We sell by catalogue to small factories and warehouses, where people push loaded carts along the same few routes all day. They need a small automated guided vehicle that follows magnetic tape on the floor, drives under a parked cart, couples to it, tows it one way round a loop and lets go, unattended.

The carts run on swivel castors and carry their own load. Older carts can't be driven under and hitch at the tail by a drawbar hook. Buyers have no specialists. One person must be able to change the batteries from the side, and free a dead vehicle and push it away.

| Target or limit | Value |
|---|---|
| Volume | 200 a year |
| Production cost | at most €6,000 |
| Towed mass, level floor | 500 kg |
| Speed | 47 m/min |
| Duty | 6 h a charge at 24 V, mean draw 125 W |
| Snatch at the coupling or hook | 2 kN |
| Free tunnel under the cart | 480 mm wide |
| Vehicle length | at most 1,500 mm |
| Cart's guide rails | 420 mm apart, lower edge 285 mm above floor |
| Cart's coupling plate | underside 310 mm above floor, 10 mm thick, slot 40 mm across by 30 mm along |
| Drawbar hook | 16 mm round stock |
| Vehicle mass | at most 150 kg |
| Tightest tape curve | 1 m radius |
| Floor | indoors, 5 to 40 °C, gentle unevenness to 8 mm |
| Hand push on controls and covers | 250 N |
| Safety | ISO 3691-4; stops for a button, a touch or an obstacle |

## Design

**What 310 mm of height allows**

The coupling plate is 310 mm above the floor and nothing of mine may touch it while I drive in. I put the deck at 280 mm. Two guide rollers on the tail stand up to 299 mm and run between the cart's rails. They measure 410 mm across, so the rails have 5 mm of play each side.

The cart carries its own load, so I don't need a lifting table. A table would take the height and a strong drive to do a job nobody asked for. A pin is enough. It rises 50 mm, to 331 mm, which is 11 mm above the coupling plate. At 25 mm diameter it has 7.5 mm each side across the slot.

**Pull without weight on the pin**

At the limits I move 500 kg plus 150 kg. With a rolling resistance of 0.03 and 0.1 m/s², that takes 650 × (0.03 × 9.81 + 0.1) = 256 N.

For steering I consider three layouts. Two driven wheels fixed to the frame must yaw the whole vehicle for every correction, and the rails tie it to the cart. A single steered wheel needs a steering motor. I choose two driven wheels in a unit that swivels ±90° under the body and is steered by their speed difference. It needs no steering motor. The rear wheels are fixed, 625 mm behind the swivel. For a drive path of 1 m radius the unit turns asin(625/1000) = 38.7°.

Each 150 mm wheel has a 200 W, 3,000 rpm motor with a 30:1 gearhead. At 85 % efficiency it gives 16 N m at 100 rpm, so 47 m/min and 2 × 16/0.075 = 427 N of pull. The motors are too long to lie end to end between the wheels. One lies ahead of the axle and one behind, each with a 1:1 06B chain.

Grip can't come from the cart. The frame stands on castors, and four springs press the drive down. At 1.78 N/mm and 61 mm of compression they give 435 N. With the unit's own weight the tyres carry about 700 N, so 256 N needs a friction of 0.37. At the full 10 mm droop it needs 0.41. The unit can rise 15 mm, and a rocker lets it tilt 3°, which is 13 mm between the tyres.

The drive slides on four hardened 20 mm rods with two ball bushings each, 60 mm apart. Each rod takes 107 N of a 430 N pull at the floor, 196 mm below the bushings' middle. The worst bushing then carries 107 × 196/60 + 54 = about 405 N of its 1,000 N static rating. The swivel runs on two 6006 bearings.

**Pin, lift and power**

A spring raises the pin with 56 N, falling to 31 N. A 30 W worm gearmotor with a crank presses it down again in 2 s. If the slot isn't above the pin, the pin waits on its spring and nothing jams. The pin is hollow for that spring. A 2 kN snatch at the middle of the coupling plate acts 41 mm above its bush: 82 N m over 1,335 mm³ is 61 MPa. The pin is C45, ground and chromed.

A second worm gearmotor lifts the drive wheels 15 mm off the floor, so that one person can push the vehicle on its castors. It picks up 700 N at a 15 mm throw: 10.5 N m against 18 N m rated. With no power, a lever on each brake frees the wheels through the side arch, and a spanner winds either worm by hand.

At 5 °C gel gives about 85 % of its capacity, and I use 80 % of that. Two 12 V 40 Ah blocks would then last 24 × 40 × 0.8 × 0.85/125 = 5.2 h, so each must hold 750/(24 × 0.8 × 0.85) = 46 Ah at this draw. In proportion a block rated at 46 Ah over 20 h is 197 × 46/40 = 227 mm long, 30 mm more than one of 40 Ah, and the bay is built round it. Lithium would be lighter, but 30 kg of batteries should fit the mass limit, so cost decides for gel. They sit on a steel tray that slides out through a side door on acetal strips and latches 210 mm out.

**A body for 200 a year**

At this volume I want no press or casting tools. Deck, walls and hems are one 3 mm S235 sheet, laser cut and bent. A tube frame with loose panels would cost more joints and some of the 394 mm between the walls. Bulkheads, rails and battery floor locate each other by tabs and slots. That inner frame keeps 0.5 mm from each wall, so it slides in before welding. Bends have a 4 mm inner radius on the body, and corners inside are cut clear of them.

Most plates in the drive are laser cut, then drilled, reamed or tapped; the cross plates are milled. Shafts, hubs and housings are turned. Wheel hubs are aluminium with bonded polyurethane tyres. Their bearing seats are 0.025 mm tight so that the rings stay fixed when warm.

**Wires that move, and a stop that doesn't need software**

The motor leads are clamped to the bridge above the drive, make a loop under the hatch and go down the hollow swivel shaft. The half metre takes up travel and twist. Signals run mostly along one wall and supplies along the other. Control gear sits in the closed nose; power gear stands on an aluminium plate in the battery bay.

Stop button, bumper edge and brake-release switches open one two-channel relay, which needs a reset. The laser scanner's stop signals pass through its contacts to a second relay, which restarts by itself. That one drops two contactors in series and the brake coils, without the control board.

**Putting it together**

The body is welded and powder coated first. Bumper, scanner, rollers and castors follow. The bridge with its lift motor and rods goes up against its rails, then the pin unit. The drive is built on the bench and raised onto the rods with its springs. Electrics, nose panel, batteries, hatch and door come last. In service, chains are tensioned through the side arches. The nose panel can lie on the deck while still plugged in.

**What holds and what is open**

- Towed mass: 427 N of motor pull and about 420 N of grip at 0.6 friction, against 256 N. Met by calculation; grip to be tested on dusty floors.
- Speed: met, 47 m/min.
- Duty: missed so far in the cold. Blocks that give 46 Ah at this draw last 24 × 46 × 0.8 × 0.85/125 = 6.0 h at 5 °C with nothing to spare, and 7.1 h in the warm, if the mean draw is right. But blocks are rated over 20 h and give less at this draw, and I have only reckoned their size in proportion to that rating, so a block of just that size falls short: before release I must find a make that fits the bay and holds 46 Ah at this draw, or lengthen the bay again. To be tested, above all at 5 °C.
- Snatch: the pin holds, with 61 MPa, or 73 MPa if the cart stands 8 mm higher, against a yield of about 305 MPa for C45. So does the towing eye, where 2,000/(2 × 10 × 8) gives 12.5 MPa in shear, and its 10 mm lip, taken as a beam across the hole, bends at 2,000 × 20/4/133 = 75 MPa, against 235 MPa for S235. The pin's hanger and the 4 mm bulkhead are to be tested.
- Tunnel: met, 430 mm over rollers and charging hood, which stands 225 mm off centre where 240 mm are free. Length: met, 1,380 mm.
- Rails: met, with 5 mm of play each side; the rollers reach 14 mm above the rails' lower edge, and still 6 mm if the floor differs by 8 mm. Coupling plate: met on a level floor, where the aerial, my highest point, stays just under 300 mm. An 8 mm difference in floor height leaves only about 2 mm over the aerial, or 3 mm of pin above the plate. That, and how surely the pin finds its slot, are to be tested.
- Drawbar hook: 16 mm stock fits the 20 mm hole. The window in the tail leaves 40 mm above the plate for the hook's tip, so its shape is to be tested.
- Mass: estimated at 120 kg. A sum of all pieces may reach about 136 kg. That is less than a tenth under 150 kg, and a guess, so the limit isn't shown yet: pieces, cables and the safety-rated scanner must be summed, and the first vehicle weighed. Four threads in its sides take M10 lifting eyes, each good for 115 kg sideways.
- Curve: met, 38.7° of 90°.
- One person: with the drive wheels lifted, pushing the vehicle takes 150 × 9.81 × 0.03 = 44 N. Changing the batteries is missed so far: the tray carries 30 kg of them, too much for one person to lift from floor height. It must slide onto a low trolley, hooked on level with the door's sill, and the fresh tray must come in from a second one. Each buyer then needs both. Still to be worked out are their decks, 45 mm above the floor, and hooks that hold while the tray crosses; changing it is then to be tested.
- Floor: travel is met, with 10 mm of droop and 20 mm under the tag reader, the lowest fixed part. The castors are unsprung, so one may hang free over a dip: to be tested. Bearing seats suit 40 °C; how hot the drivers and the closed nose get there must still be worked out from their losses.
- Hand push: the bar under the controls holds, with 74 MPa of S235's 235 MPa. The 2 mm panel, the hatch and the door are to be tested.
- Safety: missed with the scanner I have, and the stops are still to be tested. At best (420 + 191)/650 = 0.94 m/s² stops the loaded vehicle in 0.33 m, far more than the bumper's 50 mm, so the scanner must slow it first. Mine only detects obstacles, and the control board picks its fields: it must become a safety-rated one of performance level d, whose fields are switched by a safely measured speed. Its stop field must outreach the longest stop measured with full load on a dusty floor, from detection to standstill. That costs money and perhaps a larger recess. Even then, conformity with ISO 3691-4 is open.
- Volume: the processes suit it, with jigs but no press tools; output to be confirmed.
- Cost: not costed. Gel batteries and the folded body serve it. The safety-rated scanner and the 46 Ah batteries work against it, so the €6,000 stays open until they are priced.

Some margins are thin and stay open. Pressing the tyres down unloads the front castors: I estimate 170 N left on them, and only 40 N under full pull. An 8 mm rise under the tyres adds 4 × 1.78 × 8 = 57 N of spring force, which takes another 57 × 625/1,055 = 34 N off them, so the nose may lift. The wheel loads must be worked out from weighed parts, and the springs softened or the nose weighted if too little is left. Lowering the pin while the cart leans on it with 430 N may need 7.4 to 10.2 N m, above the motor's 7.2 N m rating but inside its 11 N m peak, so the control board must stop the pull before it lowers the pin. That sequence is still to be written, and the torque that remains to be measured. The gearheads allow 500 N on their shafts. Tyre slip keeps chain pull near 370 N, but at the motor's own peak of 30 N m a jammed wheel could reach 705 N. So the drivers' current limit is set to hold each gearhead to 18 N m, which at the sprocket's 42.5 mm radius is 423 N.

Not yet in the model that follows:

- The safety-rated scanner with its speed measurement, and the battery trolleys: without them I release nothing.

design.py (build123d, millimetres) builds the pieces and their assembly, and ends with product, the parts list, where each made piece names the folder of its shop programs. Its other words: bodies: what moves as one, the first standing still; joins: how the copies of a body hold; joints: a tree, each at 0 in the pose drawn; stops: copies that meet at the end of a range; couples: gears, screws, belts and cables; followers: pushed along until they touch; rolls: how it runs on the floor; springs: their two ends; cables: drawn only; order: each copy with the way it comes from, and how far; show: about six seconds of the product at work; along: threaded on before the wire is fixed; yearly: how many are made in a year; spec: the ratings, loads, sizes and flows of such a product; drives: what moves each axis; tools: tool points with their payload. Part 1 of 5:

FILE: design.py
"""Tunnel towing AGV: it follows a magnetic tape under a cart, raises a pin into it and tows it.

x runs across (the battery door is on +x), y rearward from the bumper's tip, z up from the floor.
"""

from functools import cache
from math import acos, asin, atan2, cos, degrees, hypot, pi, radians, sin, sqrt, tan

from build123d import *


# ---- Threads: coarse pitch and clearance hole
PITCH = {3: 0.5, 4: 0.7, 5: 0.8, 6: 1, 8: 1.25, 10: 1.5, 12: 1.75, 16: 2}
CLEAR = {3: 3.4, 4: 4.5, 5: 5.5, 6: 6.6, 8: 9, 10: 11, 12: 13.5}
SINK = 2.24  # ISO 10642 head, in thread diameters
DECK_SINK_HOLE = 5  # under an M4 countersink, so that the deck keeps a land
STANDOFF_HOLE, STUD_HOLE = 4.2, 5  # for self-clinching M3 standoffs and M5 studs

# ---- Shell
LENGTH, WIDTH, DECK_Z, SKIRT_Z = 1380, 400, 280, 28
SKIN, THIN, BEND, HEM, LEDGE = 3, 2, 4, 22, 4
WELD_GAP, SEAM = 0.1, 1
EDGE_R, SMALL_HOLE = 0.4, 6  # on sheets too long for the tumbler, the cut edges that a hand meets are brushed round; smaller holes are only deburred
HALF = WIDTH / 2
INNER, ROOF_Z, HEM_Z = HALF - SKIN, DECK_Z - SKIN, SKIRT_Z + SKIN
SPAN = INNER - WELD_GAP  # half the width of what is welded between the walls' free ends
FIT_UP, FRAME_TAB, FRAME_TAB_X, TAB_PLAY = 0.5, (30, 3.5), 120, 0.2  # the inner frame's gap to each wall, and its tabs
FRAME_X, FRAME_Z = INNER - FIT_UP, HEM_Z + 2 * FIT_UP
STEP_Y, STEP_Z = 360, 255
CHEEK_Y, CHEEK_Z, CHIN_Z = 91, 232, 167
RECESS_Y, RECESS_Z = 140, 156
JAW_Y, JAW_Z, FOOT_Y, FOOT_Z = 60, (68, 105), 87, 58
CASTOR_ARCH_Y, CASTOR_ARCH_Z = (110, 253), 89
ARCH_Y, ARCH_TOP_Y, ARCH_Z = (498, 782), (541, 737), 137
TAIL_R = 450
TAIL_Y = LENGTH - TAIL_R + sqrt(TAIL_R**2 - (INNER - BEND) ** 2)
HATCH, HATCH_Y, HATCH_SCREWS = 292, 695, 272
DOOR_Y, DOOR_LENGTH, DOOR_WRAP, SILL_Z = 1028, 330, 15, 45
LOCK_Z, LOCK_HOLE, LOCK_FLATS, LOCK_BARREL, LOCK_GRIP, LOCK_PLUG, LOCK_CAM = 243, 19, 16, 18, 28, 12, 31  # 19 x 16 cam lock cut-out
EYES, EYE_THREAD = [(350, 229), (1298, 251)], 10  # for DIN 580 M10 lifting eyes, 115 kg each sideways; blanked by set screws
ROLLER_X, ROLLER_Y, ROLLER_D, ROLLER_H, ROLLER_GAP = 176, 1301, 58, 17, 2
AERIAL_Y, AERIAL_LEAN = 1355, 60
HOOD_Y, HOOD_Z, HOOD_LENGTH, HOOD_W, HOOD_H, HOOD_WALL, HOOD_MITRE = 1198, 63, 82, 25, 50, 3, 45
CHARGE_SOCKET, CHARGE_SOCKET_Y, CHARGE_SCREW_Y, CHARGE_HOLE_Y, CHARGE_HOLE = (16, 44, 42), 24, (22, 38), 62, 18  # from the hood's mouth

# ---- Nose
APRON_Y, BUMPER_R, SHELF_Z = 50, 605, 100
APRON_R = BUMPER_R - APRON_Y
BUMPER_Z, BUMPER_TIP_Z, BUMPER_HALF_ANGLE = (55, 99), (67, 86), 18.8
BUMPER_SCREW_Z, BUMPER_SCREW_ANGLES, BUMPER_LEAD_ANGLE, BUMPER_RAIL = 77, (-15, -7, 7, 15), -11, (9, 24)
PLUG_HOLE, BOOT_D = 17, 16  # passes a lead's M12 plug, and then takes its moulded boot
WALL_Y, SOFFIT_Z = 147, 165
FASCIA_Y, FASCIA_FLAT, FASCIA_ANGLE = 60, 30, 11.5
NOSE_Z, CREASE_Y, NOSE_SLOPE, RISER_Y, RISER_GAP = 226, 152, 4.5, 362, 1.5
NOSE_SCREW_X, NOSE_SCREW_Y = 106, 141
LAMP_X, LAMP_Z, LAMP_SIZE, LAMP_SCREWS = 157, 193, (62, 29), 40
BUTTON_X, BUTTON_Z, BUTTON_HOLE = 103, 198, 19.2
BEACON_Y, STOP_Y, PANEL_HOLE = 97, 189, 22.3  # IEC 60947-5-1 mounting hole
STOP_TRAVEL, BEACON_SCREWS, BEACON_EAR = 4, 66, 1.5
SCREEN_Y, SCREEN_BEZEL, SCREEN_CUTOUT, SCREEN_DEPTH, SCREEN_SCREWS = 290, (140, 88), (132, 80), 28, 90
SCANNER_Y, SCANNER_Z, SCANNER_W, SCANNER_SCREWS, SCANNER_FIX_X = 107, 57, 60, 40, 91
PANEL_BAR, PANEL_REST_X, GASKET, GASKET_FITTED = (20, 10), 120, 3, 2

# ---- Inside the body
BULKHEAD, FRONT_Y, MID_Y, REAR_Y = 4, 370, 852, 1198
GROMMET_HOLE, GROMMET_BORE, LEAD_BORE = 38, 32, 14
FRONT_WAY, BAY_WAY, SHELF_GROMMET = (160, 205), (143, 253), (-60, 177)  # where the harness passes the bulkheads and the shelf
FRONT_GROMMETS, MID_GROMMETS = [(s * FRONT_WAY[0], FRONT_WAY[1]) for s in (-1, 1)], [(s * BAY_WAY[0], BAY_WAY[1]) for s in (-1, 0, 1)]
EYE_NUT, EYE_NUT_TOP = (2 * (FRONT_Y - EYES[0][0]), 34, 10), 9
READER_Y, READER_W, READER_WINDOW, READER_FIX_X, READER_SCREWS = 313, 70, (94, 84), 62, 50
NOSE_BOARD, NOSE_BOARD_Y, NOSE_POST_X, NOSE_POST_Y = (220, 46), 224, (35, 105), 19
NOSE_POSTS = [(i * x, j * NOSE_POST_Y) for x in NOSE_POST_X for i in (1, -1) for j in (1, -1)]
CASTOR_X, CASTOR_Y, CASTOR_D, CASTOR_TRAIL, CASTOR_PLATE, CASTOR_HOLES, CASTOR_PAD = 162, 180, 75, 25, (66, 96), (50, 80), 10
CASTOR_Z = SHELF_Z - SKIN - CASTOR_PAD
REAR_X, REAR_AXLE_Y, REAR_D, REAR_Z, REAR_PLATE, REAR_HOLES, WHEEL_PLATE = 125, 1260, 100, 128, (85, 100), (60, 80), 8
HITCH_W, HITCH_Y, HITCH_HOLE, HITCH_WINDOW = 50, AERIAL_Y, 20, (70, 108, 176)  # the window's width, sill and top
WALL_X, WALL_Z, CLIP_SLOT, CLIP_Y = INNER - 4.5, 226, (33, 5.5), (455, 785)  # the harness along each wall
LEAD_X = REAR_X + REAR_PLATE[0] / 2 + 12  # where the charging leads rise through the wheel plate
BATTERY, BATTERY_Y, BATTERY_GAP = (166, 227, 170), 1055, 2  # 12 V 46 Ah block, its length in proportion to one of 40 Ah
TRAY_X, TRAY_Y, TRAY_LIP, TRAY_SIDE_X, TRAY_END, HAND_SLOT, HAND_Z = 194, BATTERY[1] + 2 * BATTERY_GAP, 35, 170, (130, 100), (106, 34), 68
STRIP, STRIP_W, STRIP_Y, STRIP_SCREW_X, STRIP_WEAR = 5, 40, 107, 140, 0.6  # the screws' heads lie so far behind the running face
TRAY_GUIDE, GUIDE_END_X, KEEPER_T, FLARE, TRAY_PLAY = (330, 10, STRIP + SEAM), 190, 4, (30, 8), 0.4
LATCH_X, LATCH_Z, LATCH_PIN, LATCH_THREAD, LATCH_PITCH, LATCH_LUG, TRAY_OUT = 145, 70, 6, 12, 1.5, (28, 8), 210
LATCH_SLOT = (LATCH_PIN + 2.5, LATCH_PIN + 0.5)  # upright: the tray tilts as it is drawn out, and sinks as its strips wear
KEEPER_Y, TRAY_GUIDE_Y = TRAY_Y / 2 + THIN + SEAM, STRIP_Y + STRIP_W / 2 + TRAY_PLAY  # their inner faces, from the tray's middle
STRAP_W, STRAP_STUD_X, STRAP_END_X, STRAP_DRAW = 30, 182, 190, 2
SADDLE_X, SADDLE_GAP, SADDLE_T, PACK_LEAD_D = 60, 24, 4, 5.5  # the clamp on the strap that holds the batteries' two leads
BATTERY_PAD = (100, 28, 3)  # foam, squeezed by a third in the gap round each battery
STRAP_X = BATTERY[0] + 1.5 * BATTERY_GAP
TRAY_Z = SILL_Z + STRIP
BATTERY_Z = TRAY_Z + THIN
POWER_W, POWER_T, POWER_TOP_Z, POWER_FOOT, POWER_BEND = 372, 6, 226, 42, 9
POWER_SCREWS = [(x, MID_Y + BULKHEAD + 30) for x in (-165, -55, 55, 165)]
DRIVER_X, DRIVER_Z, DRIVER_SCREWS, DRIVER_H = (-4, -126), 104, 110, 28
GEAR_PITCH, GEAR_SCREWS, GEAR_H, SWITCH_H, CONTACTOR_H = 74, 62, 20, 26, 40  # the switchgear stands in five columns
SWITCH_AT, PLUG_AT, PLUG_SOCKET, PLUG_RISE = (2 * GEAR_PITCH, 185), (95, 110), (46, 44, 30), 18  # the socket faces the door
BATTERY_GUARD_AT, LOGIC_FUSE_AT, CHARGE_FUSE_AT, CAM_FUSE_AT = (GEAR_PITCH, 212), (GEAR_PITCH, 186), (GEAR_PITCH, 160), (0, 160)
CONTACTORS_AT, RESISTOR_AT, CHARGE_RELAY_AT, TIMER_AT = [(0, 200), (-GEAR_PITCH, 200)], (-GEAR_PITCH, 160), (-2 * GEAR_PITCH, 200), (-2 * GEAR_PITCH, 160)
CONTROL_PLATE, CONTROL_Y, CONTROL_Z, CONTROL_SCREWS, BEARER = (368, 100), 311, 62, (352, 80), (16, 6)  # in the closed nose
BOARD, BOARD_X, BOARD_SCREWS, STANDOFF, BOARD_T, BOARD_R = (130, 96), -102, (122, 88), 8, 1.6, 2
RAIL_X, RAIL_LENGTH, RAIL_SCREWS, END_STOP = 68, 200, 150, 6  # IEC 60715 top-hat rail 35 x 7.5
LOW_CASE, RELAY_CASE = (90, 36, 62), (99, 100, 122)  # length, and the heights of terminals and top
MODULES = {"Radio": (-15, 17.5, LOW_CASE), "Converter": (25, 52.5, LOW_CASE), "Cam driver": (82.5, 52.5, LOW_CASE),
           "Safety relay": (125, 22.5, RELAY_CASE), "Scanner relay": (148.5, 22.5, RELAY_CASE)}  # x, width and case
# The boards' sockets: the middle of the pins, the family (JST PH, XH and VH; Molex KK and Micro-Fit) and the number of pins.
# Only sockets with the same circuit on each pin are alike, and the PH sockets of the control board carry no 24 V supply.
SOCKETS = {"supply": (49, -41, "VH", 2), "relays": (33, -41, "KK", 4), "cam driver": (15, -41, "KK", 6), "radio": (-3, -41, "XH", 4), "nose": (-33, -41, "XH", 15),
           "drivers": (-46, 41, "PH", 5), "tape": (-30, 41, "XH", 5), "angle": (-14, 41, "PH", 3), "pin cam": (1, 41, "XH", 3), "battery": (17, 41, "KK", 5),
           "lift cam": (33, 41, "KK", 3)}
NOSE_SOCKETS = {"right lamp": (-100, -9, "KK", 2), "start": (-88, -9, "PH", 2), "control": (-56, -9, "XH", 15), "scanner": (-22, -9, "XH", 6), "reader": (-1, -9, "XH", 4),
                "screen": (17, -9, "XH", 4), "beacon": (48, -9, "VH", 3), "pin down": (66, -9, "XH", 3), "pin up": (82, -9, "KK", 3), "left lamp": (98, -9, "XH", 2),
                "left brake": (-94, 9, "Micro-Fit", 6), "right brake": (-72, 9, "Micro-Fit", 6), "brake feed": (-46, 9, "Micro-Fit single", 2), "bumper": (-12, 9, "Micro-Fit", 4),
                "stop": (32, 9, "Micro-Fit", 4), "reset": (58, 9, "Micro-Fit", 2), "relay": (84, 9, "Micro-Fit", 8)}

# ---- Tow pin
PIN_Y, PIN_D, PIN_STROKE = 456, 25, 50
FLANGE_D, FLANGE_T, FLANGE_PCD, DECK_SCREWS = 74, 4, 58, (58, 68)
PIN_TOP_Z = ROOF_Z + FLANGE_T
GUIDE_D, GUIDE_Z, PIN_BUSH, WIPER, BUSH_SCREW_Z = 48, 216, (40, 58), (33, 4), 9  # ISO 10285 linear bush 25 x 40 x 58
PIN_PLATE_Z, PIN_PLATE, PIN_FOOT_Z, PIN_NECK, PIN_BORE, PIN_SEAT_Z = 160, 5, 154, 20, 15, 262
PIN_CAM_X, PIN_CAM_T, PIN_CAM_R, PIN_CAM_HUB, CAM_SWITCH_Y, FOLLOWER_D, FOLLOWER_STUD = -54, 10, 44, 14, 39, 16, 6
ROLLER_SPAN, SET_SCREW_ANGLE, SWITCH_GAP = (1.5, 12.5), 60, 1.5  # of both cams: the roller from the cam's face, the set screw from the key
PIN_THROW = PIN_STROKE / 2
PIN_CAM_Z = PIN_PLATE_Z + PIN_PLATE + FOLLOWER_D / 2 + PIN_THROW
HANGER, HANGER_BEND, HANGER_X, HANGER_Z, HANGER_BOLT_X, HANGER_BOLT_Z = 6, 8, 62, 220, (-30, -10, 10, 30), 240
CRADLE, CRADLE_Z, CRADLE_TOP_Z, CRADLE_SCREWS, TAB_W, PIN_SWITCH_Y = 4, 147, 239, (40, 230), 12, 17
SWING_R = 161  # the cradle's web keeps so far from the swivel's axis, clear of the chain guards
PIN_SPRING = dict(wire=1.5, outer=14, active_coils=54, free_length=225, fitted_length=PIN_SEAT_Z - CRADLE_Z - CRADLE)
WORM_BOX, WORM_T, WORM_HOLES, WORM_SHAFT, WORM_BOSS, WORM_CAN, WORM_KEY = 60, 41, (40, 32), (12, 22), 24, (38, 78, 9), 4  # DIN 6885 key 4 x 4

# ---- Drive unit
DRIVE_Y, TRACK, WHEEL_D, WHEEL_W, RIM_D = 635, 246, 150, 40, 126
AXLE_Z = WHEEL_D / 2
CHAIN_PITCH, CHAIN_ROLLER, TEETH, SPROCKET_T, SPROCKET_BORE, SPROCKET_PCD, SPROCKET_X = 9.525, 6.35, 28, 5, 52, 62, 88  # ISO 606 06B
CHAIN_PIN, CHAIN_LINK = (3.28, 13.5), 3.3  # ISO 606: the pins, and what the connecting link adds on one side; the lane is 25 wide
SPROCKET_R = CHAIN_PITCH / 2 / sin(pi / TEETH)
CENTRES = 11 * CHAIN_PITCH - 0.25  # leaves the chain 3 mm of sag
TAKE_UP = 5  # each motor slides out so far in its slots: 10 mm of chain, 2 % of wear
SIDE_X, SIDE_T, SIDE_PLATE = 70, 8, (314, 100)
GEARHEAD, GEARHEAD_PCD, GEARHEAD_BOSS, MOTOR_SHAFT, MOTOR_KEY, MOTOR_HUB, BRAKE_D = 90, 104, 34, (15, 32), 5, (32, 9), 70  # DIN 6885 key 5 x 5
MOTOR_PLATE, MOTOR_X, SHAFT_SLOT, HEAD_SUNK = (94, 100), SIDE_X - SIDE_T, 20, 0.2  # the gearhead's screws lie so far behind the sliding face
CLAMP_PCD, CLAMP_WASHER, KEY_HOLE, KEY_SLOT = 56, (18, 1.6), 14, 11  # the motor plate's screws, and the way to them through sprocket and guard
LUG_X, LUG_Z, LUG_T, LUG_SCREW_Z, DRAW_Z = (60, 80), (82, 110), 4, (88, 104), 96
CROSS_Y, CROSS_T, CROSS_Z, CROSS_SCREW_Z, CROSS_HORN_X = 36, 12, 60, (70, 110), 50
GUARD_T, GUARD_SCREW_Y, GUARD_STEP_Y, GUARD_HEEL_Y, GUARD_FLAP, SENSOR_SCREW_Z = 2, (-100, 10), -110, -68, (45.5, 25, 70), (55, 73)
TAPE_SENSOR, TAPE_Z, TAPE_SCREWS, TAPE_LEAD_X, TAPE_LEAD_Z, TAPE_BOOT = (170, 22, 24), 37, 80, -64, 34, 9
WHEEL_BEARING, WHEEL_BEARING_X = (20, 47, 14), (92, 136)  # 6204
ROCKER_Z, ROCKER_ANGLE, ROCKER_PIN, ROCKER_BUSH = 100, 3, 12, 16
BLOCK, BLOCK_Z, STOP_PLATE, SWIVEL_PCD, SWIVEL_SPIGOT, SHAFT_FLANGE = 56, (86, 126), 6, 54, 28, 8
CABLE_BORE = 23  # passes a motor lead's 14 mm plug beside the other 8 mm lead, and then the three thin leads with their 10 mm plugs
SWIVEL_BEARING, HOUSING_Z, HOUSING_H, HOUSING_D, HOUSING_PCD = (30, 55, 13), 152, 48, 66, 80  # 6006
SWIVEL_ANGLE, SPIGOT_SEAT, BLOCK_THREAD = 90, 5, 15
STOP_ROD_Y, STOP_ROD_D, STOP_ROD_H, STOP_COLLAR, BUFFER_D, BUFFER_H, STOP_ARM, STOP_ARM_X = 78, 18, 27, 2, 30, 16, 8, 90
MODULE, GEAR_TEETH, PINION_TEETH, GEAR_T, GEAR_FACE, BACKLASH, ANGLE_SCREWS = 1, 60, 40, 8, 6, 0.12, 36
PINION_X = -MODULE * (GEAR_TEETH + PINION_TEETH) / 2
CARRIER_Z, CARRIER_T, RODS, ROD_D, ROD_SEAT, ROD_THREAD, STOP_WASHER = 162, 8, (320, 216), 20, 2, 10, (11, 34, 3)
BALL_BUSH, BUSH_D, BUSH_H, BUSH_FLANGE, BUSH_PCD, BUSH_FLOAT = (ROD_D, 28, 30), 35, 92, (56, 6), 46, 1  # KH 2030 ball bushings
FLOAT, LIFT, OVERTRAVEL = 10, 15, 1.5
BRIDGE_RAIL, BRIDGE_RAIL_X, RAIL_TAB, BRIDGE_T, BRIDGE_W, BRIDGE_BAR, BRIDGE_SCREW_Y = (24, 8), 176, 14, 10, 256, 28, (-55, 0, 55)
BRIDGE_Z, UNIT_X = ROOF_Z - BRIDGE_RAIL[1] - BRIDGE_T, (RODS[0] + BUSH_FLANGE[0]) / 2
BRIDGE_SCREWS = [(s * BRIDGE_RAIL_X, y) for s in (1, -1) for y in BRIDGE_SCREW_Y]
BUSH_Z = BRIDGE_Z - LIFT - OVERTRAVEL - BUSH_H
ROD_Z = BUSH_Z - FLOAT
CARRIER_TOP_Z, GEAR_Z, SHAFT_Z = CARRIER_Z + CARRIER_T, HOUSING_Z + HOUSING_H, BLOCK_Z[1] + STOP_PLATE
DRIVE_SPRING = dict(wire=3.5, outer=45, active_coils=12, free_length=150, fitted_length=BRIDGE_Z - CARRIER_TOP_Z)
LEAD_D, LEAD_CLAMP, LEAD_CLAMP_AT, LEAD_GAP = 8, (20, 36, 22), (-50, (BRIDGE_W - BRIDGE_BAR) / 2), 20  # the motors' leads
LIFT_Z, LIFT_X, LIFT_BRACKET, LIFT_BEND, LIFT_TAB, LIFT_SWITCH_X = 224, 76, 6, 8, (48, 28), 63
LIFT_BOX, LIFT_BOX_T, LIFT_HOLES, LIFT_SHAFT, LIFT_BOSS, LIFT_CAN, LIFT_KEY = 68, 54, (50, 44), (15, 24), 32, (50, 84, -8), 5  # DIN 6885 key 5 x 5
LIFT_CAM_T, LIFT_CAM_R, LIFT_CAM_HUB, LIFT_ROLLER_D, LIFT_STUD, LIFT_BAR, POST_Y = 15, 30, 16, 19, 8, (12, 16), 34
LIFT_THROW = LIFT  # parked at its lowest, the roller is 5 below the bar's full droop; a quarter turn on it takes the bar at ride height
POST_X, LIFT_BAR_Z = LIFT_X + LIFT_BRACKET - LIFT_SHAFT[1] - sum(ROLLER_SPAN) / 2, LIFT_Z + LIFT_ROLLER_D / 2

# ---- Sections of the turned pieces: (diameter, z) or (diameter, z, chamfer), anticlockwise
SEAT, ALLOY_SEAT = 0.01, 0.025  # interference of a bearing's pressed ring: in or on steel, and turning in aluminium (P7, C3 bearings; tight to 65 C)
ROLLER = [(35 - ALLOY_SEAT, 0, 0.5), (ROLLER_D, 0, 0.5), (ROLLER_D, ROLLER_H, 1.5), (0, ROLLER_H), (0, 14), (30, 14), (30, 12), (35 - ALLOY_SEAT, 12)]
ROLLER_STUD = [(8, 0), (20, 0, 0.3), (20, 3, 0.3), (15 + SEAT, 3), (15 + SEAT, 14, 0.5), (8, 14)]
STUB_AXLE = [(0, -31), (16, -31, 1.5), (16, -12), (13, -12), (13, -7.5), (19.98, -7.5, 0.5), (19.98, 0), (27, 0, 0.5), (27, 14, 0.5),
             (20, 14), (20, 71.5, 0.5), (8, 71.5), (8, 53.5), (6.8, 53.5), (6.8, 49.5), (0, 49.5)]
WHEEL_HUB = [(47 - ALLOY_SEAT, 0, 0.5), (SPROCKET_BORE - 0.05, 0, 0.5), (SPROCKET_BORE - 0.05, 4.5), (74, 4.5, 0.5), (74, 14.5), (RIM_D, 14.5, 1), (RIM_D, 54.5, 1),
             (60, 54.5), (60, 61.5, 1), (47 - ALLOY_SEAT, 61.5, 0.5), (47 - ALLOY_SEAT, 47.5), (41, 47.5), (41, 17.5), (47 - ALLOY_SEAT, 17.5)]
WHEEL_SPACER = [(20.2, 0, 0.3), (26, 0, 0.3), (26, 30, 0.3), (20.2, 30, 0.3)]
HUB_CAP = [(9, 0), (27, 0, 0.3), (27, 1), (42, 1, 0.3), (42, 5, 1), (9, 5)]
MOTOR_SPROCKET_H, MOTOR_SPROCKET_D = MOTOR_HUB[1] + SPROCKET_T, 90
MOTOR_SPROCKET = [(MOTOR_SHAFT[0], 0, 0.5), (MOTOR_HUB[0], 0, 0.5), MOTOR_HUB, (MOTOR_SPROCKET_D, MOTOR_HUB[1]), (MOTOR_SPROCKET_D, MOTOR_SPROCKET_H), (MOTOR_SHAFT[0], MOTOR_SPROCKET_H, 0.5)]
ROCKER_BORE, ROCKER_FLANGE = ROCKER_PIN + 0.1, 1.7  # the bore closes by 0.05 as the bush is pressed in
ROCKER_BUSHING = [(ROCKER_BORE, 0, 0.3), (22, 0, 0.3), (22, ROCKER_FLANGE), (ROCKER_BUSH + 0.06, ROCKER_FLANGE), (ROCKER_BUSH + 0.06, 15.3, 0.5), (ROCKER_BORE, 15.3, 0.3)]
SWIVEL_SHAFT = [(CABLE_BORE, -10, 1), (SWIVEL_SPIGOT - 0.05, -10, 0.5), (SWIVEL_SPIGOT - 0.05, 0), (70, 0, 0.5), (70, SHAFT_FLANGE, 0.5), (36, SHAFT_FLANGE), (36, 20, 0.3), (30, 20),
                (30, 73), (27.8, 73), (27.8, 76), (30, 76), (30, 85, 1.2), (CABLE_BORE, 85, 1)]
SWIVEL_HOUSING = [(55 - SEAT, 0, 0.5), (92, 0, 0.5), (92, 10, 0.5), (HOUSING_D - 0.05, 10), (HOUSING_D - 0.05, HOUSING_H, 1),
                  (55 - SEAT, HOUSING_H, 0.5), (55 - SEAT, 35), (49, 35), (49, 13), (55 - SEAT, 13)]
SWIVEL_SPACER = [(30.2, 0, 0.3), (36, 0, 0.3), (36, 22, 0.3), (30.2, 22, 0.3)]
GEAR_BLANK = [(30.04, 0, 0.3), (36, 0), (36, GEAR_T - GEAR_FACE), (MODULE * (GEAR_TEETH + 2), GEAR_T - GEAR_FACE), (MODULE * (GEAR_TEETH + 2), GEAR_T), (30.04, GEAR_T, 0.3)]
PINION_BLANK = [(6, 0, 0.3), (MODULE * (PINION_TEETH + 2), 0), (MODULE * (PINION_TEETH + 2), GEAR_FACE), (16, GEAR_FACE), (16, 14, 0.5), (6, 14, 0.3)]
STOP_ROD = [(0, 0), (22, 0, 0.5), (22, STOP_COLLAR), (STOP_ROD_D, STOP_COLLAR), (STOP_ROD_D, STOP_COLLAR + BUFFER_H), (BUFFER_D, STOP_COLLAR + BUFFER_H, 0.5),
            (BUFFER_D, STOP_ROD_H, 0.5), (12, STOP_ROD_H), (12, 12), (10.3, 12), (10.3, 6), (0, 6)]
BUSH_BORE, BUSH_SEAT_Z = BALL_BUSH[1] - 2 * SEAT, CARRIER_Z - BUSH_Z
GUIDE_BUSH = [(BUSH_BORE, 0, 0.5), (BUSH_D, 0, 0.5), (BUSH_D, BUSH_SEAT_Z - BUSH_FLANGE[1]), (BUSH_FLANGE[0], BUSH_SEAT_Z - BUSH_FLANGE[1], 0.5), (BUSH_FLANGE[0], BUSH_SEAT_Z, 0.5),
              (BUSH_D, BUSH_SEAT_Z), (BUSH_D, BUSH_H, 1), (BUSH_BORE, BUSH_H, 0.5)]
ROD_L, ROD_GROUND = BRIDGE_Z + ROD_SEAT - ROD_Z, ROD_D - 0.01  # h6
GUIDE_ROD = [(ROD_THREAD, 0), (ROD_GROUND, 0, 1), (ROD_GROUND, ROD_L, 0.5), (ROD_THREAD, ROD_L), (ROD_THREAD, ROD_L - 20), (8.5, ROD_L - 20), (8.5, ROD_L - 25), (0, ROD_L - 25),
             (0, 25), (8.5, 25), (8.5, 20), (ROD_THREAD, 20)]
POST_H = LIFT_BAR_Z - CARRIER_TOP_Z
LIFT_POST = [(CLEAR[6], 0), (LIFT_BAR[0], 0, 0.5), (LIFT_BAR[0], POST_H, 0.5), (CLEAR[6], POST_H)]
PIN_L, PIN_SHOULDER, PIN_GROOVE = PIN_TOP_Z - PIN_FOOT_Z, PIN_PLATE_Z + PIN_PLATE - PIN_FOOT_Z, PIN_PLATE_Z - PIN_FOOT_Z - 0.1
TOW_PIN = [(PIN_BORE, 0, 0.5), (PIN_NECK - 0.05, 0, 0.5), (PIN_NECK - 0.05, PIN_GROOVE - 1.3), (19, PIN_GROOVE - 1.3), (19, PIN_GROOVE), (PIN_NECK - 0.05, PIN_GROOVE),
           (PIN_NECK - 0.05, PIN_SHOULDER), (PIN_D - 0.02, PIN_SHOULDER, 0.5), (PIN_D - 0.02, PIN_L, 2), (0, PIN_L), (0, PIN_SEAT_Z - PIN_FOOT_Z), (PIN_BORE, PIN_SEAT_Z - PIN_FOOT_Z)]
GUIDE_H = PIN_TOP_Z - GUIDE_Z
PIN_FLANGE = [(PIN_BUSH[0] + 0.02, 0, 0.5), (GUIDE_D - 0.05, 0, 0.5), (GUIDE_D - 0.05, GUIDE_H - FLANGE_T), (FLANGE_D, GUIDE_H - FLANGE_T), (FLANGE_D, GUIDE_H, 0.5), (PIN_D + 0.6, GUIDE_H),
              (PIN_D + 0.6, PIN_BUSH[1] + WIPER[1]), (WIPER[0], PIN_BUSH[1] + WIPER[1]), (WIPER[0], PIN_BUSH[1]), (PIN_BUSH[0] + 0.02, PIN_BUSH[1])]
SPRING_ROD = [(5, 0), (10, 0, 0.3), (10, 100, 1.5), (0, 100), (0, 13), (4.2, 13), (4.2, 10), (5, 10)]


# ---- Sketches and features that several pieces share

UP = (Align.CENTER, Align.CENTER, Align.MIN)
DOWN = (Align.CENTER, Align.CENTER, Align.MAX)
SIGNS = (1, -1)


def outline(*corners):
    """A flat shape through corners (u, v), or (u, v, radius) where they are rounded."""
    face = Face(Wire.make_polygon([c[:2] for c in corners]))
    for u, v, radius in (c for c in corners if len(c) == 3):
        face = face.fillet_2d(radius, [face.vertices().sort_by_distance((u, v, 0))[0]])
    return face if face.normal_at().Z > 0 else -face


def symmetric(*corners):
    """Corners on the side of +u, followed by their mirror images."""
    return [*corners, *[(-c[0], *c[1:]) for c in corners[::-1] if c[0]]]


def bent(points, thickness, radius):
    """Section of a bent sheet that lies to the left of the way through points; radius is the inner one."""
    ways = [(Vector(b) - Vector(a)).normalized() for a, b in zip(points, points[1:])]
    right, left = [], []
    for point, come, go in zip(points, [ways[0], *ways], [*ways, ways[-1]]):
        across = Vector(-come.Y - go.Y, come.X + go.X) / (1 + come.dot(go))
        other, turn = Vector(point) + across * thickness, come.cross(go).Z
        radii = [(), ()] if abs(turn) < 1e-9 else [(radius + thickness,), (radius,)][:: 1 if turn > 0 else -1]
        right.append((*point, *radii[0]))
        left.append((other.X, other.Y, *radii[1]))
    return outline(*right, *left[::-1])


def chamfered(section):
    """The (diameter, z) points of a turned section, with its chamfers worked out."""
    points = []
    for k, (d, z, *edge) in enumerate(section):
        if not edge:
            points.append((d, z))
            continue
        for other in (section[k - 1], section[(k + 1) % len(section)]):
            share = edge[0] / hypot((other[0] - d) / 2, other[1] - z)
            points.append((d + (other[0] - d) * share, z + (other[1] - z) * share))
    return points


def turned(section):
    """The half section of a turned piece, to be revolved about z."""
    return Plane.XZ * outline(*[(d / 2, z) for d, z in chamfered(section)])


def sector(outer, inner, half_angle):
    """A band between two radii about the origin, centred on -y."""
    spot = lambda r, angle: (r * sin(radians(angle)), -r * cos(radians(angle)))
    arcs = [Edge.make_three_point_arc(spot(r, -half_angle), spot(r, 0), spot(r, half_angle)) for r in (outer, inner)]
    face = Face(Wire([*arcs, *[Edge.make_line(spot(outer, a), spot(inner, a)) for a in (-half_angle, half_angle)]]))
    return face if face.normal_at().Z > 0 else -face


def grid(x, y):
    """The corners of a rectangle x by y about the origin."""
    return [(i * x / 2, j * y / 2) for i in SIGNS for j in SIGNS]


def pair(gap):
    return [(gap / 2, 0), (-gap / 2, 0)]


def ring(pcd, start=45):
    """Four places on a pitch circle."""
    return [(pcd / 2 * cos(radians(start + 90 * k)), pcd / 2 * sin(radians(start + 90 * k))) for k in range(4)]


def facing(point, normal):
    """A place at point whose z axis is normal."""
    return Plane(origin=point, z_dir=normal).location


def tapped_hole(d, depth):
    """A blind thread, drilled three pitches deeper."""
    Hole(d / 2, depth)
    Hole(round(d - PITCH[d] + 0.01, 1) / 2, depth + 3 * PITCH[d])


def sunk_hole(d, depth, hole=None, deeper=0):
    """A clearance hole with the seat of an ISO 10642 head."""
    CounterSinkHole((hole or CLEAR[d]) / 2, SINK * d / 2 + deeper, depth, 90)


def cut_edges(sheet, thickness, least_hole=SMALL_HOLE):
    """The edges round a sheet's outline, windows and cut holes, on both of its faces."""
    is_cut = lambda face: 2 * face.area <= thickness * sum(edge.length for edge in face.edges())
    cuts = [face for face in sheet.faces() if is_cut(face) and face.geom_type != GeomType.CONE]
    rims = {edge: face for face in cuts for edge in face.edges() if not edge.is_closed or edge.length > pi * least_hole}
    sharp = lambda edge, face: face.normal_at(edge @ 0.5).get_angle(rims[edge].normal_at(edge @ 0.5)) > 45
    return [edge for face in sheet.faces() if not is_cut(face) for edge in face.edges() if edge in rims and sharp(edge, face)]


def gear_outline(teeth):
    """Involute teeth of 20 degrees; the first stands on +x."""
    pitch_r = MODULE * teeth / 2
    base, root, tip = pitch_r * cos(radians(20)), pitch_r - 1.25 * MODULE, pitch_r + MODULE
    involute = lambda r: tan(acos(min(base / r, 1))) - acos(min(base / r, 1))
    half = lambda r: (pi * MODULE / 2 - BACKLASH) / (2 * pitch_r) + involute(pitch_r) - involute(r)
    spot = lambda r, angle: (r * cos(angle), r * sin(angle))
    edges = []
    for k in range(teeth):
        middle, step = 2 * pi * k / teeth, 2 * pi / teeth
        for side in SIGNS:
            edges.append(Edge.make_three_point_arc(*[spot(r, middle + side * half(r)) for r in (root, pitch_r, tip)]))
        edges.append(Edge.make_three_point_arc(*[spot(tip, middle + side * half(tip)) for side in (-1, 0, 1)]))
        edges.append(Edge.make_three_point_arc(spot(root, middle + half(root)), spot(root, middle + step / 2), spot(root, middle + step - half(root))))
    face = Face(Wire(edges))
    return face if face.normal_at().Z > 0 else -face


def sprocket_outline():
    """ISO 606 teeth: roller seats, flanks and tips; the first seat lies on +x."""
    seat, flank, tip = 0.51 * CHAIN_ROLLER, 3.6 * CHAIN_ROLLER, SPROCKET_R + 2
    out = Vector(-cos(radians(68)), sin(radians(68)))  # from the roller's centre to the end of its seat
    start = Vector(SPROCKET_R, 0) + out * seat
    centre = start + out * flank
    swing = acos((centre.length**2 + tip**2 - flank**2) / (2 * centre.length * tip))
    end = Vector(tip, 0).rotate(Axis.Z, degrees(atan2(centre.Y, centre.X) - swing))
    middle = centre + ((start + end) / 2 - centre).normalized() * flank
    flip, step = lambda v: Vector(v.X, -v.Y), 360 / TEETH
    arcs = [(flip(end), flip(middle), flip(start)), (flip(start), Vector(SPROCKET_R - seat, 0), start), (start, middle, end),
            (end, Vector(tip, 0).rotate(Axis.Z, step / 2), flip(end).rotate(Axis.Z, step))]
    return Face(Wire([Edge.make_three_point_arc(*[p.rotate(Axis.Z, step * k) for p in arc]) for k in range(TEETH) for arc in arcs]))


def scanner_plan(grow):
    """The scanner from above, with its bowed front."""
    half = SCANNER_W / 2 + grow
    return outline(*symmetric((0, -half - 4, 55), (half, 5 - half, 3), (half, half, 3)))


def facet_y(x):
    """Where the fascia's outer face lies at x."""
    return FASCIA_Y + max(abs(x) - FASCIA_FLAT, 0) * tan(radians(FASCIA_ANGLE))


def on_fascia(x, z):
    """A place on a facet of the fascia; its z axis points out."""
    angle = radians(FASCIA_ANGLE) * (1 if x > 0 else -1)
    return Plane((x, facet_y(x), z), (cos(angle), sin(angle), 0), (sin(angle), -cos(angle), 0)).location


def nose_z(y):
    """Height of the nose panel's top at y."""
    return NOSE_Z + max(y - CREASE_Y, 0) * tan(radians(NOSE_SLOPE))


def on_nose(y):
    """A place on the nose panel's centre line."""
    return Pos(0, y, nose_z(y)) * Rot(NOSE_SLOPE * (y > CREASE_Y), 0, 0)


def on_apron(angle, inset=0):
    """A place on the apron, about the middle of its arc; its z axis points in."""
    return Rot(0, 0, angle) * Pos(0, inset - APRON_R, BUMPER_SCREW_Z) * Rot(-90, 0, 0)


# ---- The welded body


def make_shell(brushed=True):
    """Deck, both walls and their hems in one bent sheet."""
    start, back = CASTOR_ARCH_Y[1], LENGTH + 1
    cheek_z = lambda y: CHEEK_Z + (STEP_Z - CHEEK_Z) * (y - CHEEK_Y) / (STEP_Y - CHEEK_Y)
    knee = SKIRT_Z + SKIN + BEND
    with BuildPart() as shell:
        section = bent([(HALF - HEM, SKIRT_Z), (HALF, SKIRT_Z), (HALF, DECK_Z), (-HALF, DECK_Z), (-HALF, SKIRT_Z), (HEM - HALF, SKIRT_Z)], SKIN, BEND)
        extrude(Plane.XZ.offset(-start) * section, amount=LENGTH - start, dir=(0, 1, 0))
        step = outline((start, cheek_z(start)), (STEP_Y, STEP_Z, 4), (STEP_Y, DECK_Z), (start, DECK_Z))
        arch = outline((ARCH_Y[0], SKIRT_Z), (ARCH_Y[0], knee), (ARCH_TOP_Y[0], ARCH_Z, 10), (ARCH_TOP_Y[1], ARCH_Z, 10), (ARCH_Y[1], knee), (ARCH_Y[1], SKIRT_Z))
        for window in (step, arch):
            extrude(Plane.YZ * window, amount=HALF, both=True, mode=Mode.SUBTRACT)
        cheek = outline((start + 10, cheek_z(start + 10)), (CHEEK_Y, CHEEK_Z, 8), (CHEEK_Y, CHIN_Z, 4), (RECESS_Y, RECESS_Z, 5), (RECESS_Y, JAW_Z[1], 15), (JAW_Y, JAW_Z[1], 12),
                        (JAW_Y, JAW_Z[0], 6), (FOOT_Y, FOOT_Z, 3), (FOOT_Y, SKIRT_Z, 2), (CASTOR_ARCH_Y[0], SKIRT_Z, 2), (CASTOR_ARCH_Y[0], CASTOR_ARCH_Z, 26),
                        (start, CASTOR_ARCH_Z, 18), (start, knee), (start + 10, knee))
        for x in (INNER, -HALF):
            extrude(Plane.YZ.offset(x) * cheek, amount=SKIN)
        with BuildSketch():  # the tail's arc
            with Locations((0, TAIL_Y)):
                Rectangle(WIDTH, back - TAIL_Y, align=(Align.CENTER, Align.MIN))
            with Locations((0, LENGTH - TAIL_R)):
                Circle(TAIL_R, mode=Mode.SUBTRACT)
        extrude(amount=DECK_Z, mode=Mode.SUBTRACT)
        with Locations((HALF, DOOR_Y, SILL_Z)):
            Box(2 * DOOR_WRAP, DOOR_LENGTH, DECK_Z, align=UP, mode=Mode.SUBTRACT)
        with BuildSketch(Plane.XY.offset(ROOF_Z)):
            with Locations((0, HATCH_Y)):
                RectangleRounded(HATCH + 2 * SEAM, HATCH + 2 * SEAM, 3 + SEAM)
            with Locations((0, PIN_Y)):
                Circle((FLANGE_D + SEAM) / 2)
            with Locations((ROLLER_X, ROLLER_Y), (-ROLLER_X, ROLLER_Y)):
                Circle(CLEAR[8] / 2)
            with Locations((0, AERIAL_Y)):
                Circle(CLEAR[6] / 2)
        extrude(amount=SKIN, mode=Mode.SUBTRACT)
        with Locations([(x, PIN_Y + y, DECK_Z) for x, y in grid(*DECK_SCREWS)]):
            sunk_hole(4, SKIN, DECK_SINK_HOLE)
        with BuildSketch(Plane.YZ):
            with Locations(EYES):
                Circle(CLEAR[EYE_THREAD] / 2)
        extrude(amount=HALF, both=True, mode=Mode.SUBTRACT)
        with BuildSketch(Plane.YZ.offset(INNER)):  # behind the socket hood
            with Locations((HOOD_Y + CHARGE_HOLE_Y, HOOD_Z)):
                Circle(CHARGE_HOLE / 2)
        extrude(amount=SKIN, mode=Mode.SUBTRACT)
        if brushed:
            fillet(cut_edges(shell.part, SKIN), EDGE_R)
    return shell.part


def inside_outline(half, low):
    """The shell's inside, with its corners cut clear of the bends."""
    return outline(*symmetric((half - BEND, low), (half, low + BEND), (half, ROOF_Z - BEND), (half - BEND, ROOF_Z)))


def bulkhead_blank():
    """A bulkhead, notched for the tabs of the bridge rails."""
    with BuildPart() as blank:
        extrude(inside_outline(FRAME_X, FRAME_Z), amount=BULKHEAD)
        with Locations([(s * BRIDGE_RAIL_X, ROOF_Z) for s in SIGNS]):
            Box(RAIL_TAB + TAB_PLAY, 2 * BRIDGE_RAIL[1], BULKHEAD, align=UP, mode=Mode.SUBTRACT)
    return blank.part


def tabs(*edges):
    """Two tabs on each of a plate's edges at these y."""
    return [Pos(s * FRAME_TAB_X, y) * outline(*symmetric((FRAME_TAB[0] / 2, -FRAME_TAB[1], 1), (FRAME_TAB[0] / 2, FRAME_TAB[1], 1))) for s in SIGNS for y in edges]


def make_front_bulkhead(brushed=True):
    """Takes the tow pin's pull"""
    with BuildPart() as plate:
        add(bulkhead_blank())
        with Locations(FRONT_GROMMETS):
            Hole(GROMMET_HOLE / 2)
        with Locations([(x, HANGER_BOLT_Z) for x in HANGER_BOLT_X]):
            Hole(CLEAR[6] / 2)
        if brushed:
            fillet(cut_edges(plate.part, BULKHEAD), EDGE_R)
    return plate.part


def make_bay_bulkhead(brushed=True):
    """Either end of the battery bay, slotted for the tabs of the floor and the wheel plate"""
    with BuildPart() as plate:
        add(bulkhead_blank())
        with Locations(MID_GROMMETS):
            Hole(GROMMET_HOLE / 2)
        for z, thickness in ((SILL_Z - SKIN, SKIN), (REAR_Z, WHEEL_PLATE)):
            with Locations([(s * FRAME_TAB_X, z + thickness / 2) for s in SIGNS]):
                Box(FRAME_TAB[0] + TAB_PLAY, thickness + TAB_PLAY, BULKHEAD, align=UP, mode=Mode.SUBTRACT)
        if brushed:
            fillet(cut_edges(plate.part, BULKHEAD), EDGE_R)
    return plate.part


def make_eye_nut():
    """Tapped doubler behind a lifting eye's hole; the front pair also stops the inner frame as it slides into the shell"""
    half, height, thickness = EYE_NUT[0] / 2, *EYE_NUT[1:]
    with BuildPart() as nut:
        extrude(outline(*symmetric((half, EYE_NUT_TOP - height, 16), (half, EYE_NUT_TOP, 6))), amount=thickness)
        Hole(EYE_THREAD / 2)
    return nut.part


def make_shelf(brushed=True):
    """Floor of the scanner's recess, bent down behind the castors."""
    front = CASTOR_ARCH_Y[1] + 1
    with BuildPart() as shelf:
        extrude(Plane.YZ * bent([(front + SKIN, HEM_Z), (front + SKIN, SHELF_Z), (APRON_Y, SHELF_Z)], SKIN, BEND), amount=SPAN, both=True)
        with Locations((0, BUMPER_R)):
            Cylinder(APRON_R, SHELF_Z, align=UP, mode=Mode.INTERSECT)
        extrude(Plane.XZ * inside_outline(SPAN, HEM_Z), amount=-STEP_Y, mode=Mode.INTERSECT)
        with BuildSketch(Plane.XY.offset(SHELF_Z)):
            add(Pos(0, SCANNER_Y) * scanner_plan(SEAM))
            with Locations(SHELF_GROMMET):
                Circle(GROMMET_HOLE / 2)
            with Locations([(s * SCANNER_FIX_X, SCANNER_Y) for s in SIGNS]):
                Circle(3 / 2)
            with Locations([(x, NOSE_BOARD_Y + y) for x, y in NOSE_POSTS]):
                Circle(STANDOFF_HOLE / 2)
        extrude(amount=-SKIN, mode=Mode.SUBTRACT)
        if brushed:
            fillet(cut_edges(shelf.part, SKIN), EDGE_R)
    return shelf.part


APRON_HALF_ANGLE, TAIL_HALF_ANGLE = degrees(asin(SPAN / APRON_R)), degrees(asin(SPAN / TAIL_R))


def make_apron():
    """The rolled wall that carries the bumper; its origin is the middle of the arc."""
    with BuildPart() as apron:
        extrude(Pos(0, 0, SKIRT_Z) * sector(APRON_R, APRON_R - SKIN, APRON_HALF_ANGLE), amount=SHELF_Z - SKIN - SKIRT_Z)
        with Locations([on_apron(a) for a in BUMPER_SCREW_ANGLES]):
            Hole(5 / 2, 2 * SKIN)
        with Locations(on_apron(BUMPER_LEAD_ANGLE)):
            Hole(PLUG_HOLE / 2, 2 * SKIN)
        fillet([edge for edge in cut_edges(apron.part, SKIN) if edge.geom_type != GeomType.LINE], EDGE_R)  # its ends stay square for the welds
    return apron.part


def make_tail_wall():
    """Rolled to the deck's rear edge, with a window for a drawbar's hook"""
    with BuildPart() as wall:
        extrude(Pos(0, 0, HEM_Z) * sector(TAIL_R, TAIL_R - SKIN, TAIL_HALF_ANGLE - degrees(BEND / TAIL_R)), amount=ROOF_Z - HEM_Z)
        extrude(Pos(0, 0, HEM_Z + BEND) * sector(TAIL_R, TAIL_R - SKIN, TAIL_HALF_ANGLE), amount=ROOF_Z - HEM_Z - 2 * BEND)
        width, sill, top = HITCH_WINDOW
        extrude(Pos(0, 0, sill) * sector(TAIL_R + 1, TAIL_R - SKIN - 1, degrees(width / 2 / TAIL_R)), amount=top - sill, mode=Mode.SUBTRACT)
        fillet(cut_edges(wall.part, SKIN), EDGE_R)
    return wall.part


def make_recess_wall():
    """Back and ceiling of the scanner's recess."""
    behind = THIN / cos(radians(FASCIA_ANGLE)) + WELD_GAP
    with BuildPart() as wall:
        extrude(Plane.YZ * bent([(WALL_Y + SKIN, SHELF_Z), (WALL_Y + SKIN, SOFFIT_Z + SKIN), (FASCIA_Y, SOFFIT_Z + SKIN)], SKIN, BEND), amount=SPAN, both=True)
        plan = outline(*symmetric((FASCIA_FLAT, FASCIA_Y + behind), (SPAN, facet_y(SPAN) + behind), (SPAN, STEP_Y)))
        extrude(plan, amount=DECK_Z, mode=Mode.INTERSECT)
    return wall.part


def make_fascia():
    with BuildPart() as fascia:
        section = bent([(x, facet_y(x)) for x in (-SPAN, -FASCIA_FLAT, FASCIA_FLAT, SPAN)], THIN, BEND)
        extrude(Pos(0, 0, SOFFIT_Z) * section, amount=NOSE_Z - THIN - SOFFIT_Z)
        with Locations([on_fascia(s * BUTTON_X, BUTTON_Z) for s in SIGNS]):
            Hole(BUTTON_HOLE / 2, THIN)
        with Locations([on_fascia(s * LAMP_X, LAMP_Z) for s in SIGNS]):
            Hole(PLUG_HOLE / 2, THIN)
            with Locations(pair(LAMP_SCREWS)):
                Hole(CLEAR[4] / 2, THIN)
    return fascia.part


def make_panel_bar():
    """Flat bar between the cheeks that takes the nose panel's screws"""
    with BuildPart() as bar:
        Box(2 * SPAN, *PANEL_BAR, align=DOWN)
        with Locations(pair(2 * NOSE_SCREW_X)):
            Hole(4 / 2)
    return bar.part


def make_panel_rest():
    """Gusset under the nose panel's rear edge"""
    under = lambda y: nose_z(FRONT_Y + y) - THIN / cos(radians(NOSE_SLOPE))
    with BuildPart() as rest:
        extrude(outline((0, under(0)), (-26, under(-26), 2), (-26, under(0) - 12, 2), (0, under(0) - 30)), amount=BULKHEAD / 2, both=True)
    return rest.part


def make_castor_pad():
    """Tapped pad under the shelf"""
    with BuildPart() as pad:
        with BuildSketch():
            RectangleRounded(CASTOR_PLATE[0], CASTOR_PLATE[1] + 4, 4)
        extrude(amount=CASTOR_PAD)
        with Locations(grid(*CASTOR_HOLES)):
            Hole(8 / 2)
    return pad.part


def make_nose_floor(brushed=True):
    """Lies on the hems, with a window for the tag reader"""
    with BuildPart() as floor:
        extrude(outline(*symmetric((INNER - BEND, CASTOR_ARCH_Y[1] + 1 + SKIN + WELD_GAP - READER_Y), (INNER - BEND, FRONT_Y - WELD_GAP - READER_Y))), amount=SKIN)
        with BuildSketch():
            RectangleRounded(*READER_WINDOW, 6)
        extrude(amount=SKIN, mode=Mode.SUBTRACT)
        with Locations(pair(2 * READER_FIX_X)):
            Hole(3 / 2)
        if brushed:
            fillet(cut_edges(floor.part, SKIN), EDGE_R)
    return floor.part


def make_hatch_ledge():
    """Frame under the deck on which the hatch lies"""
    inside, ear = HATCH / 2 - 7, HATCH_SCREWS / 2 - 7
    with BuildPart() as ledge:
        with BuildSketch():
            RectangleRounded(HATCH + 30, HATCH + 16, 6)
            Rectangle(2 * inside, 2 * ear, mode=Mode.SUBTRACT)
            Rectangle(2 * ear, 2 * inside, mode=Mode.SUBTRACT)
        extrude(amount=LEDGE)
        with Locations(grid(HATCH_SCREWS, HATCH_SCREWS)):
            Hole(4 / 2)
    return ledge.part


def make_bridge():
    """Top of the drive unit. The four rod seats are milled in one set-up after the lift bracket is welded on"""
    y, rod_x = BRIDGE_W / 2 - BRIDGE_BAR, RODS[0] / 2
    with BuildPart() as bridge:
        with BuildSketch():
            RectangleRounded(2 * UNIT_X, BRIDGE_W, 12)
        extrude(amount=BRIDGE_T)
        for s, x in ((-1, LIFT_X - 8), (1, LIFT_X + LIFT_BRACKET + 10)):
            side = [(x, y, 10), (s * (rod_x - 30), y, 10), (s * rod_x, y - 40, 10)]
            extrude(outline(*side, *[(u, -v, r) for u, v, r in side[::-1]]), amount=BRIDGE_T, mode=Mode.SUBTRACT)
        with Locations(grid(*RODS)):
            Cylinder(ROD_D / 2, ROD_SEAT, align=UP, mode=Mode.SUBTRACT)
            with Locations((0, 0, BRIDGE_T)):
                sunk_hole(ROD_THREAD, BRIDGE_T)
        with Locations([facing((x, v, 0), (0, 0, -1)) for x, v in BRIDGE_SCREWS]):
            sunk_hole(6, BRIDGE_T)
        with Locations(LEAD_CLAMP_AT):
            Hole(CLEAR[5] / 2)
    return bridge.part

def make_bridge_rail():
    """Lies under the deck from bulkhead to bulkhead; the bridge is screwed up against it"""
    front, back = FRONT_Y + BULKHEAD - DRIVE_Y, MID_Y - DRIVE_Y
    half, tab = BRIDGE_RAIL[0] / 2, RAIL_TAB / 2
    with BuildPart() as rail:
        extrude(outline(*symmetric((tab, front - FRAME_TAB[1], 1), (tab, front), (half, front), (half, back), (tab, back), (tab, back + FRAME_TAB[1], 1))), amount=BRIDGE_RAIL[1])
        with Locations([(0, y) for y in BRIDGE_SCREW_Y]):
            Hole(6 / 2)
    return rail.part


def make_lift_bracket():
    """Hangs under the bridge with the lift motor; its tab holds the switch that reads the cam"""
    back, front = LIFT_X + LIFT_BRACKET, -LIFT_TAB[0] - LIFT_BRACKET
    with BuildPart() as bracket:
        section = bent([(LIFT_X - LIFT_TAB[1], front), (back, front), (back, LIFT_BOX / 2 + 4)], LIFT_BRACKET, LIFT_BEND)
        extrude(section, amount=BRIDGE_Z - LIFT_Z, both=True)
        with Locations(Plane((LIFT_X, 0, 0), (0, -1, 0), (-1, 0, 0))):
            Hole((LIFT_BOSS + 0.3) / 2, LIFT_BRACKET)
            with Locations(grid(*LIFT_HOLES)):
                sunk_hole(6, LIFT_BRACKET)
        with Locations(facing((LIFT_SWITCH_X, front, 0), (0, -1, 0))):
            Hole(8 / 2, LIFT_BRACKET)
    return bracket.part


def make_control_bearer():
    """Flat bar on the front bulkhead that carries the control plate"""
    with BuildPart() as bar:
        with Locations((0, -CONTROL_PLATE[1] / 2)):
            Box(BEARER[0], FRONT_Y - CONTROL_Y + CONTROL_PLATE[1] / 2, BEARER[1], align=(Align.CENTER, Align.MIN, Align.MAX))
        with Locations([(0, s * CONTROL_SCREWS[1] / 2) for s in SIGNS]):
            Hole(5 / 2)
    return bar.part


BAY_Y = (MID_Y + BULKHEAD, REAR_Y)
TONGUE_W, TONGUE_DROP, TONGUE_Y = 40, 7, 90


def make_battery_floor():
    """Level with the door's sill, notched for the door's tongues"""
    ends = [y - BATTERY_Y for y in BAY_Y]
    with BuildPart() as floor:
        for shape in (outline(*symmetric(*[(FRAME_X, y) for y in ends])), *tabs(*ends)):
            extrude(shape, amount=-SKIN)
        with Locations([(SPAN, DOOR_Y - BATTERY_Y + s * TONGUE_Y) for s in SIGNS]):
            Box(2 * (THIN + 1), TONGUE_W + 1.6, 2 * SKIN, mode=Mode.SUBTRACT)
        with Locations([(x, y - BATTERY_Y) for x, y in POWER_SCREWS]):
            Hole(CLEAR[4] / 2)
    return floor.part


def make_tray_guide():
    """Flat bar beside each of the tray's slide strips"""
    with BuildPart() as guide:
        Box(*TRAY_GUIDE, align=UP)
    return guide.part


def make_tray_keeper():
    """Reaches over a slide strip, so that the drawn tray can't tip; its flared end leads the tray in"""
    back = TRAY_GUIDE_Y + TRAY_GUIDE[1] - KEEPER_Y
    with BuildPart() as keeper:
        plan = outline((-GUIDE_END_X, 0), (GUIDE_END_X - FLARE[0], 0, 20), (GUIDE_END_X, FLARE[1], 3), (GUIDE_END_X, back, 2), (-GUIDE_END_X, back))
        extrude(plan, amount=KEEPER_T / 2, both=True)
    return keeper.part


def make_latch_lug():
    """Stands on the front keeper and holds the tray's plunger"""
    half, foot = LATCH_LUG[0] / 2, SILL_Z + TRAY_GUIDE[2] + KEEPER_T - LATCH_Z
    with BuildPart() as lug:
        extrude(outline(*symmetric((half, foot), (half, half, 8))), amount=LATCH_LUG[1])
        Hole(LATCH_THREAD / 2)
    return lug.part


def make_door_header():
    """Angle that bridges the door's opening; its leg stands back from the lock's barrel and nut, and the cam turns up behind it"""
    with BuildPart() as header:
        section = bent([(INNER - BEND, ROOF_Z), (HALF - LOCK_GRIP, ROOF_Z), (HALF - LOCK_GRIP, LOCK_Z + 16)], SKIN, BEND)
        extrude(Plane.XZ.offset(DOOR_Y - BAY_Y[0]) * section, amount=BAY_Y[0] - BAY_Y[1])
    return header.part


def make_wheel_plate():
    """Carries the rear castors and ends inside the tail in an eye for towing directly"""
    front, back = REAR_Y + BULKHEAD - REAR_AXLE_Y, REAR_PLATE[1] / 2 + 6
    tip = HITCH_Y + HITCH_HOLE - REAR_AXLE_Y
    with BuildPart() as plate:
        for shape in (outline(*symmetric((SPAN, front, 8), (SPAN, back), (HITCH_W / 2, back, 20), (HITCH_W / 2, tip, HITCH_HOLE))), *tabs(front)):
            extrude(shape, amount=WHEEL_PLATE)
        with Locations((0, HITCH_Y - REAR_AXLE_Y)):
            Hole(HITCH_HOLE / 2)
        with Locations([(s * ROLLER_X, ROLLER_Y - REAR_AXLE_Y) for s in SIGNS]):  # for the key of the rollers' screws
            Hole(18 / 2)
        with Locations((LEAD_X, CHARGE_HOLE_Y + HOOD_Y - REAR_AXLE_Y)):
            Hole(CHARGE_HOLE / 2)
        with Locations([(s * REAR_X + x, y) for s in SIGNS for x, y in grid(*REAR_HOLES)]):
            Hole(8 / 2)
    return plate.part


def make_socket_hood():
    """Box tube on the wall that shelters the charging socket."""
    slant = HOOD_W / 2 * tan(radians(HOOD_MITRE))
    with BuildPart() as hood:
        with BuildSketch(Plane.XZ):
            RectangleRounded(HOOD_W, HOOD_H, HOOD_WALL + 2)
            RectangleRounded(HOOD_W - 2 * HOOD_WALL, HOOD_H - 2 * HOOD_WALL, 2, mode=Mode.SUBTRACT)
        extrude(amount=-HOOD_LENGTH - slant)
        plan = outline((-HOOD_W / 2, 0), (HOOD_W / 2, 0), (HOOD_W / 2, HOOD_LENGTH - slant), (-HOOD_W / 2, HOOD_LENGTH + slant))
        extrude(plan, amount=HOOD_H, both=True, mode=Mode.INTERSECT)
        with Locations(facing((-HOOD_W / 2, CHARGE_HOLE_Y, 0), (-1, 0, 0))):
            Hole(CHARGE_HOLE / 2, HOOD_WALL)
        with Locations([facing((0, y, -HOOD_H / 2), (0, 0, -1)) for y in CHARGE_SCREW_Y]):
            sunk_hole(4, HOOD_WALL, DECK_SINK_HOLE)
    return hood.part


# ---- Covers


def make_nose_panel(brushed=True):
    """Control panel; its riser tucks under the deck's lip."""
    half, top, back = INNER - SEAM, ROOF_Z - RISER_GAP, RISER_Y
    with BuildPart() as panel:
        section = bent([(back, top), (back, nose_z(back)), (CREASE_Y, NOSE_Z), (FASCIA_Y, NOSE_Z)], THIN, BEND)
        extrude(Plane.YZ * section, amount=half, both=True)
        extrude(outline(*symmetric((FASCIA_FLAT, FASCIA_Y), (half, facet_y(half)), (half, FRONT_Y))), amount=DECK_Z, mode=Mode.INTERSECT)
        extrude(Plane.XZ * outline(*symmetric((half, 0), (half, top, BEND))), amount=-FRONT_Y, mode=Mode.INTERSECT)
        with Locations(on_nose(BEACON_Y), on_nose(STOP_Y)):
            Hole(PANEL_HOLE / 2, THIN)
        with Locations([(x, BEACON_Y, NOSE_Z) for x, _ in pair(BEACON_SCREWS)]):
            Hole(3 / 2, THIN)
        with Locations([(s * NOSE_SCREW_X, NOSE_SCREW_Y, NOSE_Z) for s in SIGNS]):
            Hole(CLEAR[4] / 2, THIN)
        with BuildSketch(Plane(on_nose(SCREEN_Y))):
            RectangleRounded(*SCREEN_CUTOUT, 1)
        extrude(amount=-THIN, mode=Mode.SUBTRACT)
        if brushed:
            fillet(cut_edges(panel.part, THIN), EDGE_R)
    return panel.part


def make_hatch():
    with BuildPart() as hatch:
        with BuildSketch():
            RectangleRounded(HATCH, HATCH, 3)
        extrude(amount=-SKIN)
        with Locations(grid(HATCH_SCREWS, HATCH_SCREWS)):
            sunk_hole(4, SKIN, DECK_SINK_HOLE)
    return hatch.part


def make_door():
    """Battery door; it wraps over the deck's edge."""
    with BuildPart() as door:
        section = bent([(HALF, SILL_Z + SEAM), (HALF, DECK_Z), (HALF - DOOR_WRAP + SEAM, DECK_Z)], SKIN, BEND)
        extrude(Plane.XZ * section, amount=DOOR_LENGTH / 2 - 1.5 * SEAM, both=True)
        with BuildSketch(Plane.YZ.offset(INNER)):
            with Locations((0, LOCK_Z)):
                Circle((LOCK_HOLE + 0.3) / 2)
                Rectangle(LOCK_FLATS + 0.3, 2 * LOCK_HOLE, mode=Mode.INTERSECT)
        extrude(amount=SKIN, mode=Mode.SUBTRACT)
    return door.part


def make_door_tongue():
    """Welded to the door, it hooks behind the sill"""
    with BuildPart() as tongue:
        extrude(outline(*symmetric((TONGUE_W / 2, -TONGUE_DROP, 4), (TONGUE_W / 2, 25, 2))), amount=THIN)
    return tongue.part


def make_guide_roller():
    """Centres the vehicle between the cart's rails."""
    with BuildPart() as roller:
        revolve(turned(ROLLER), Axis.Z)
    return roller.part
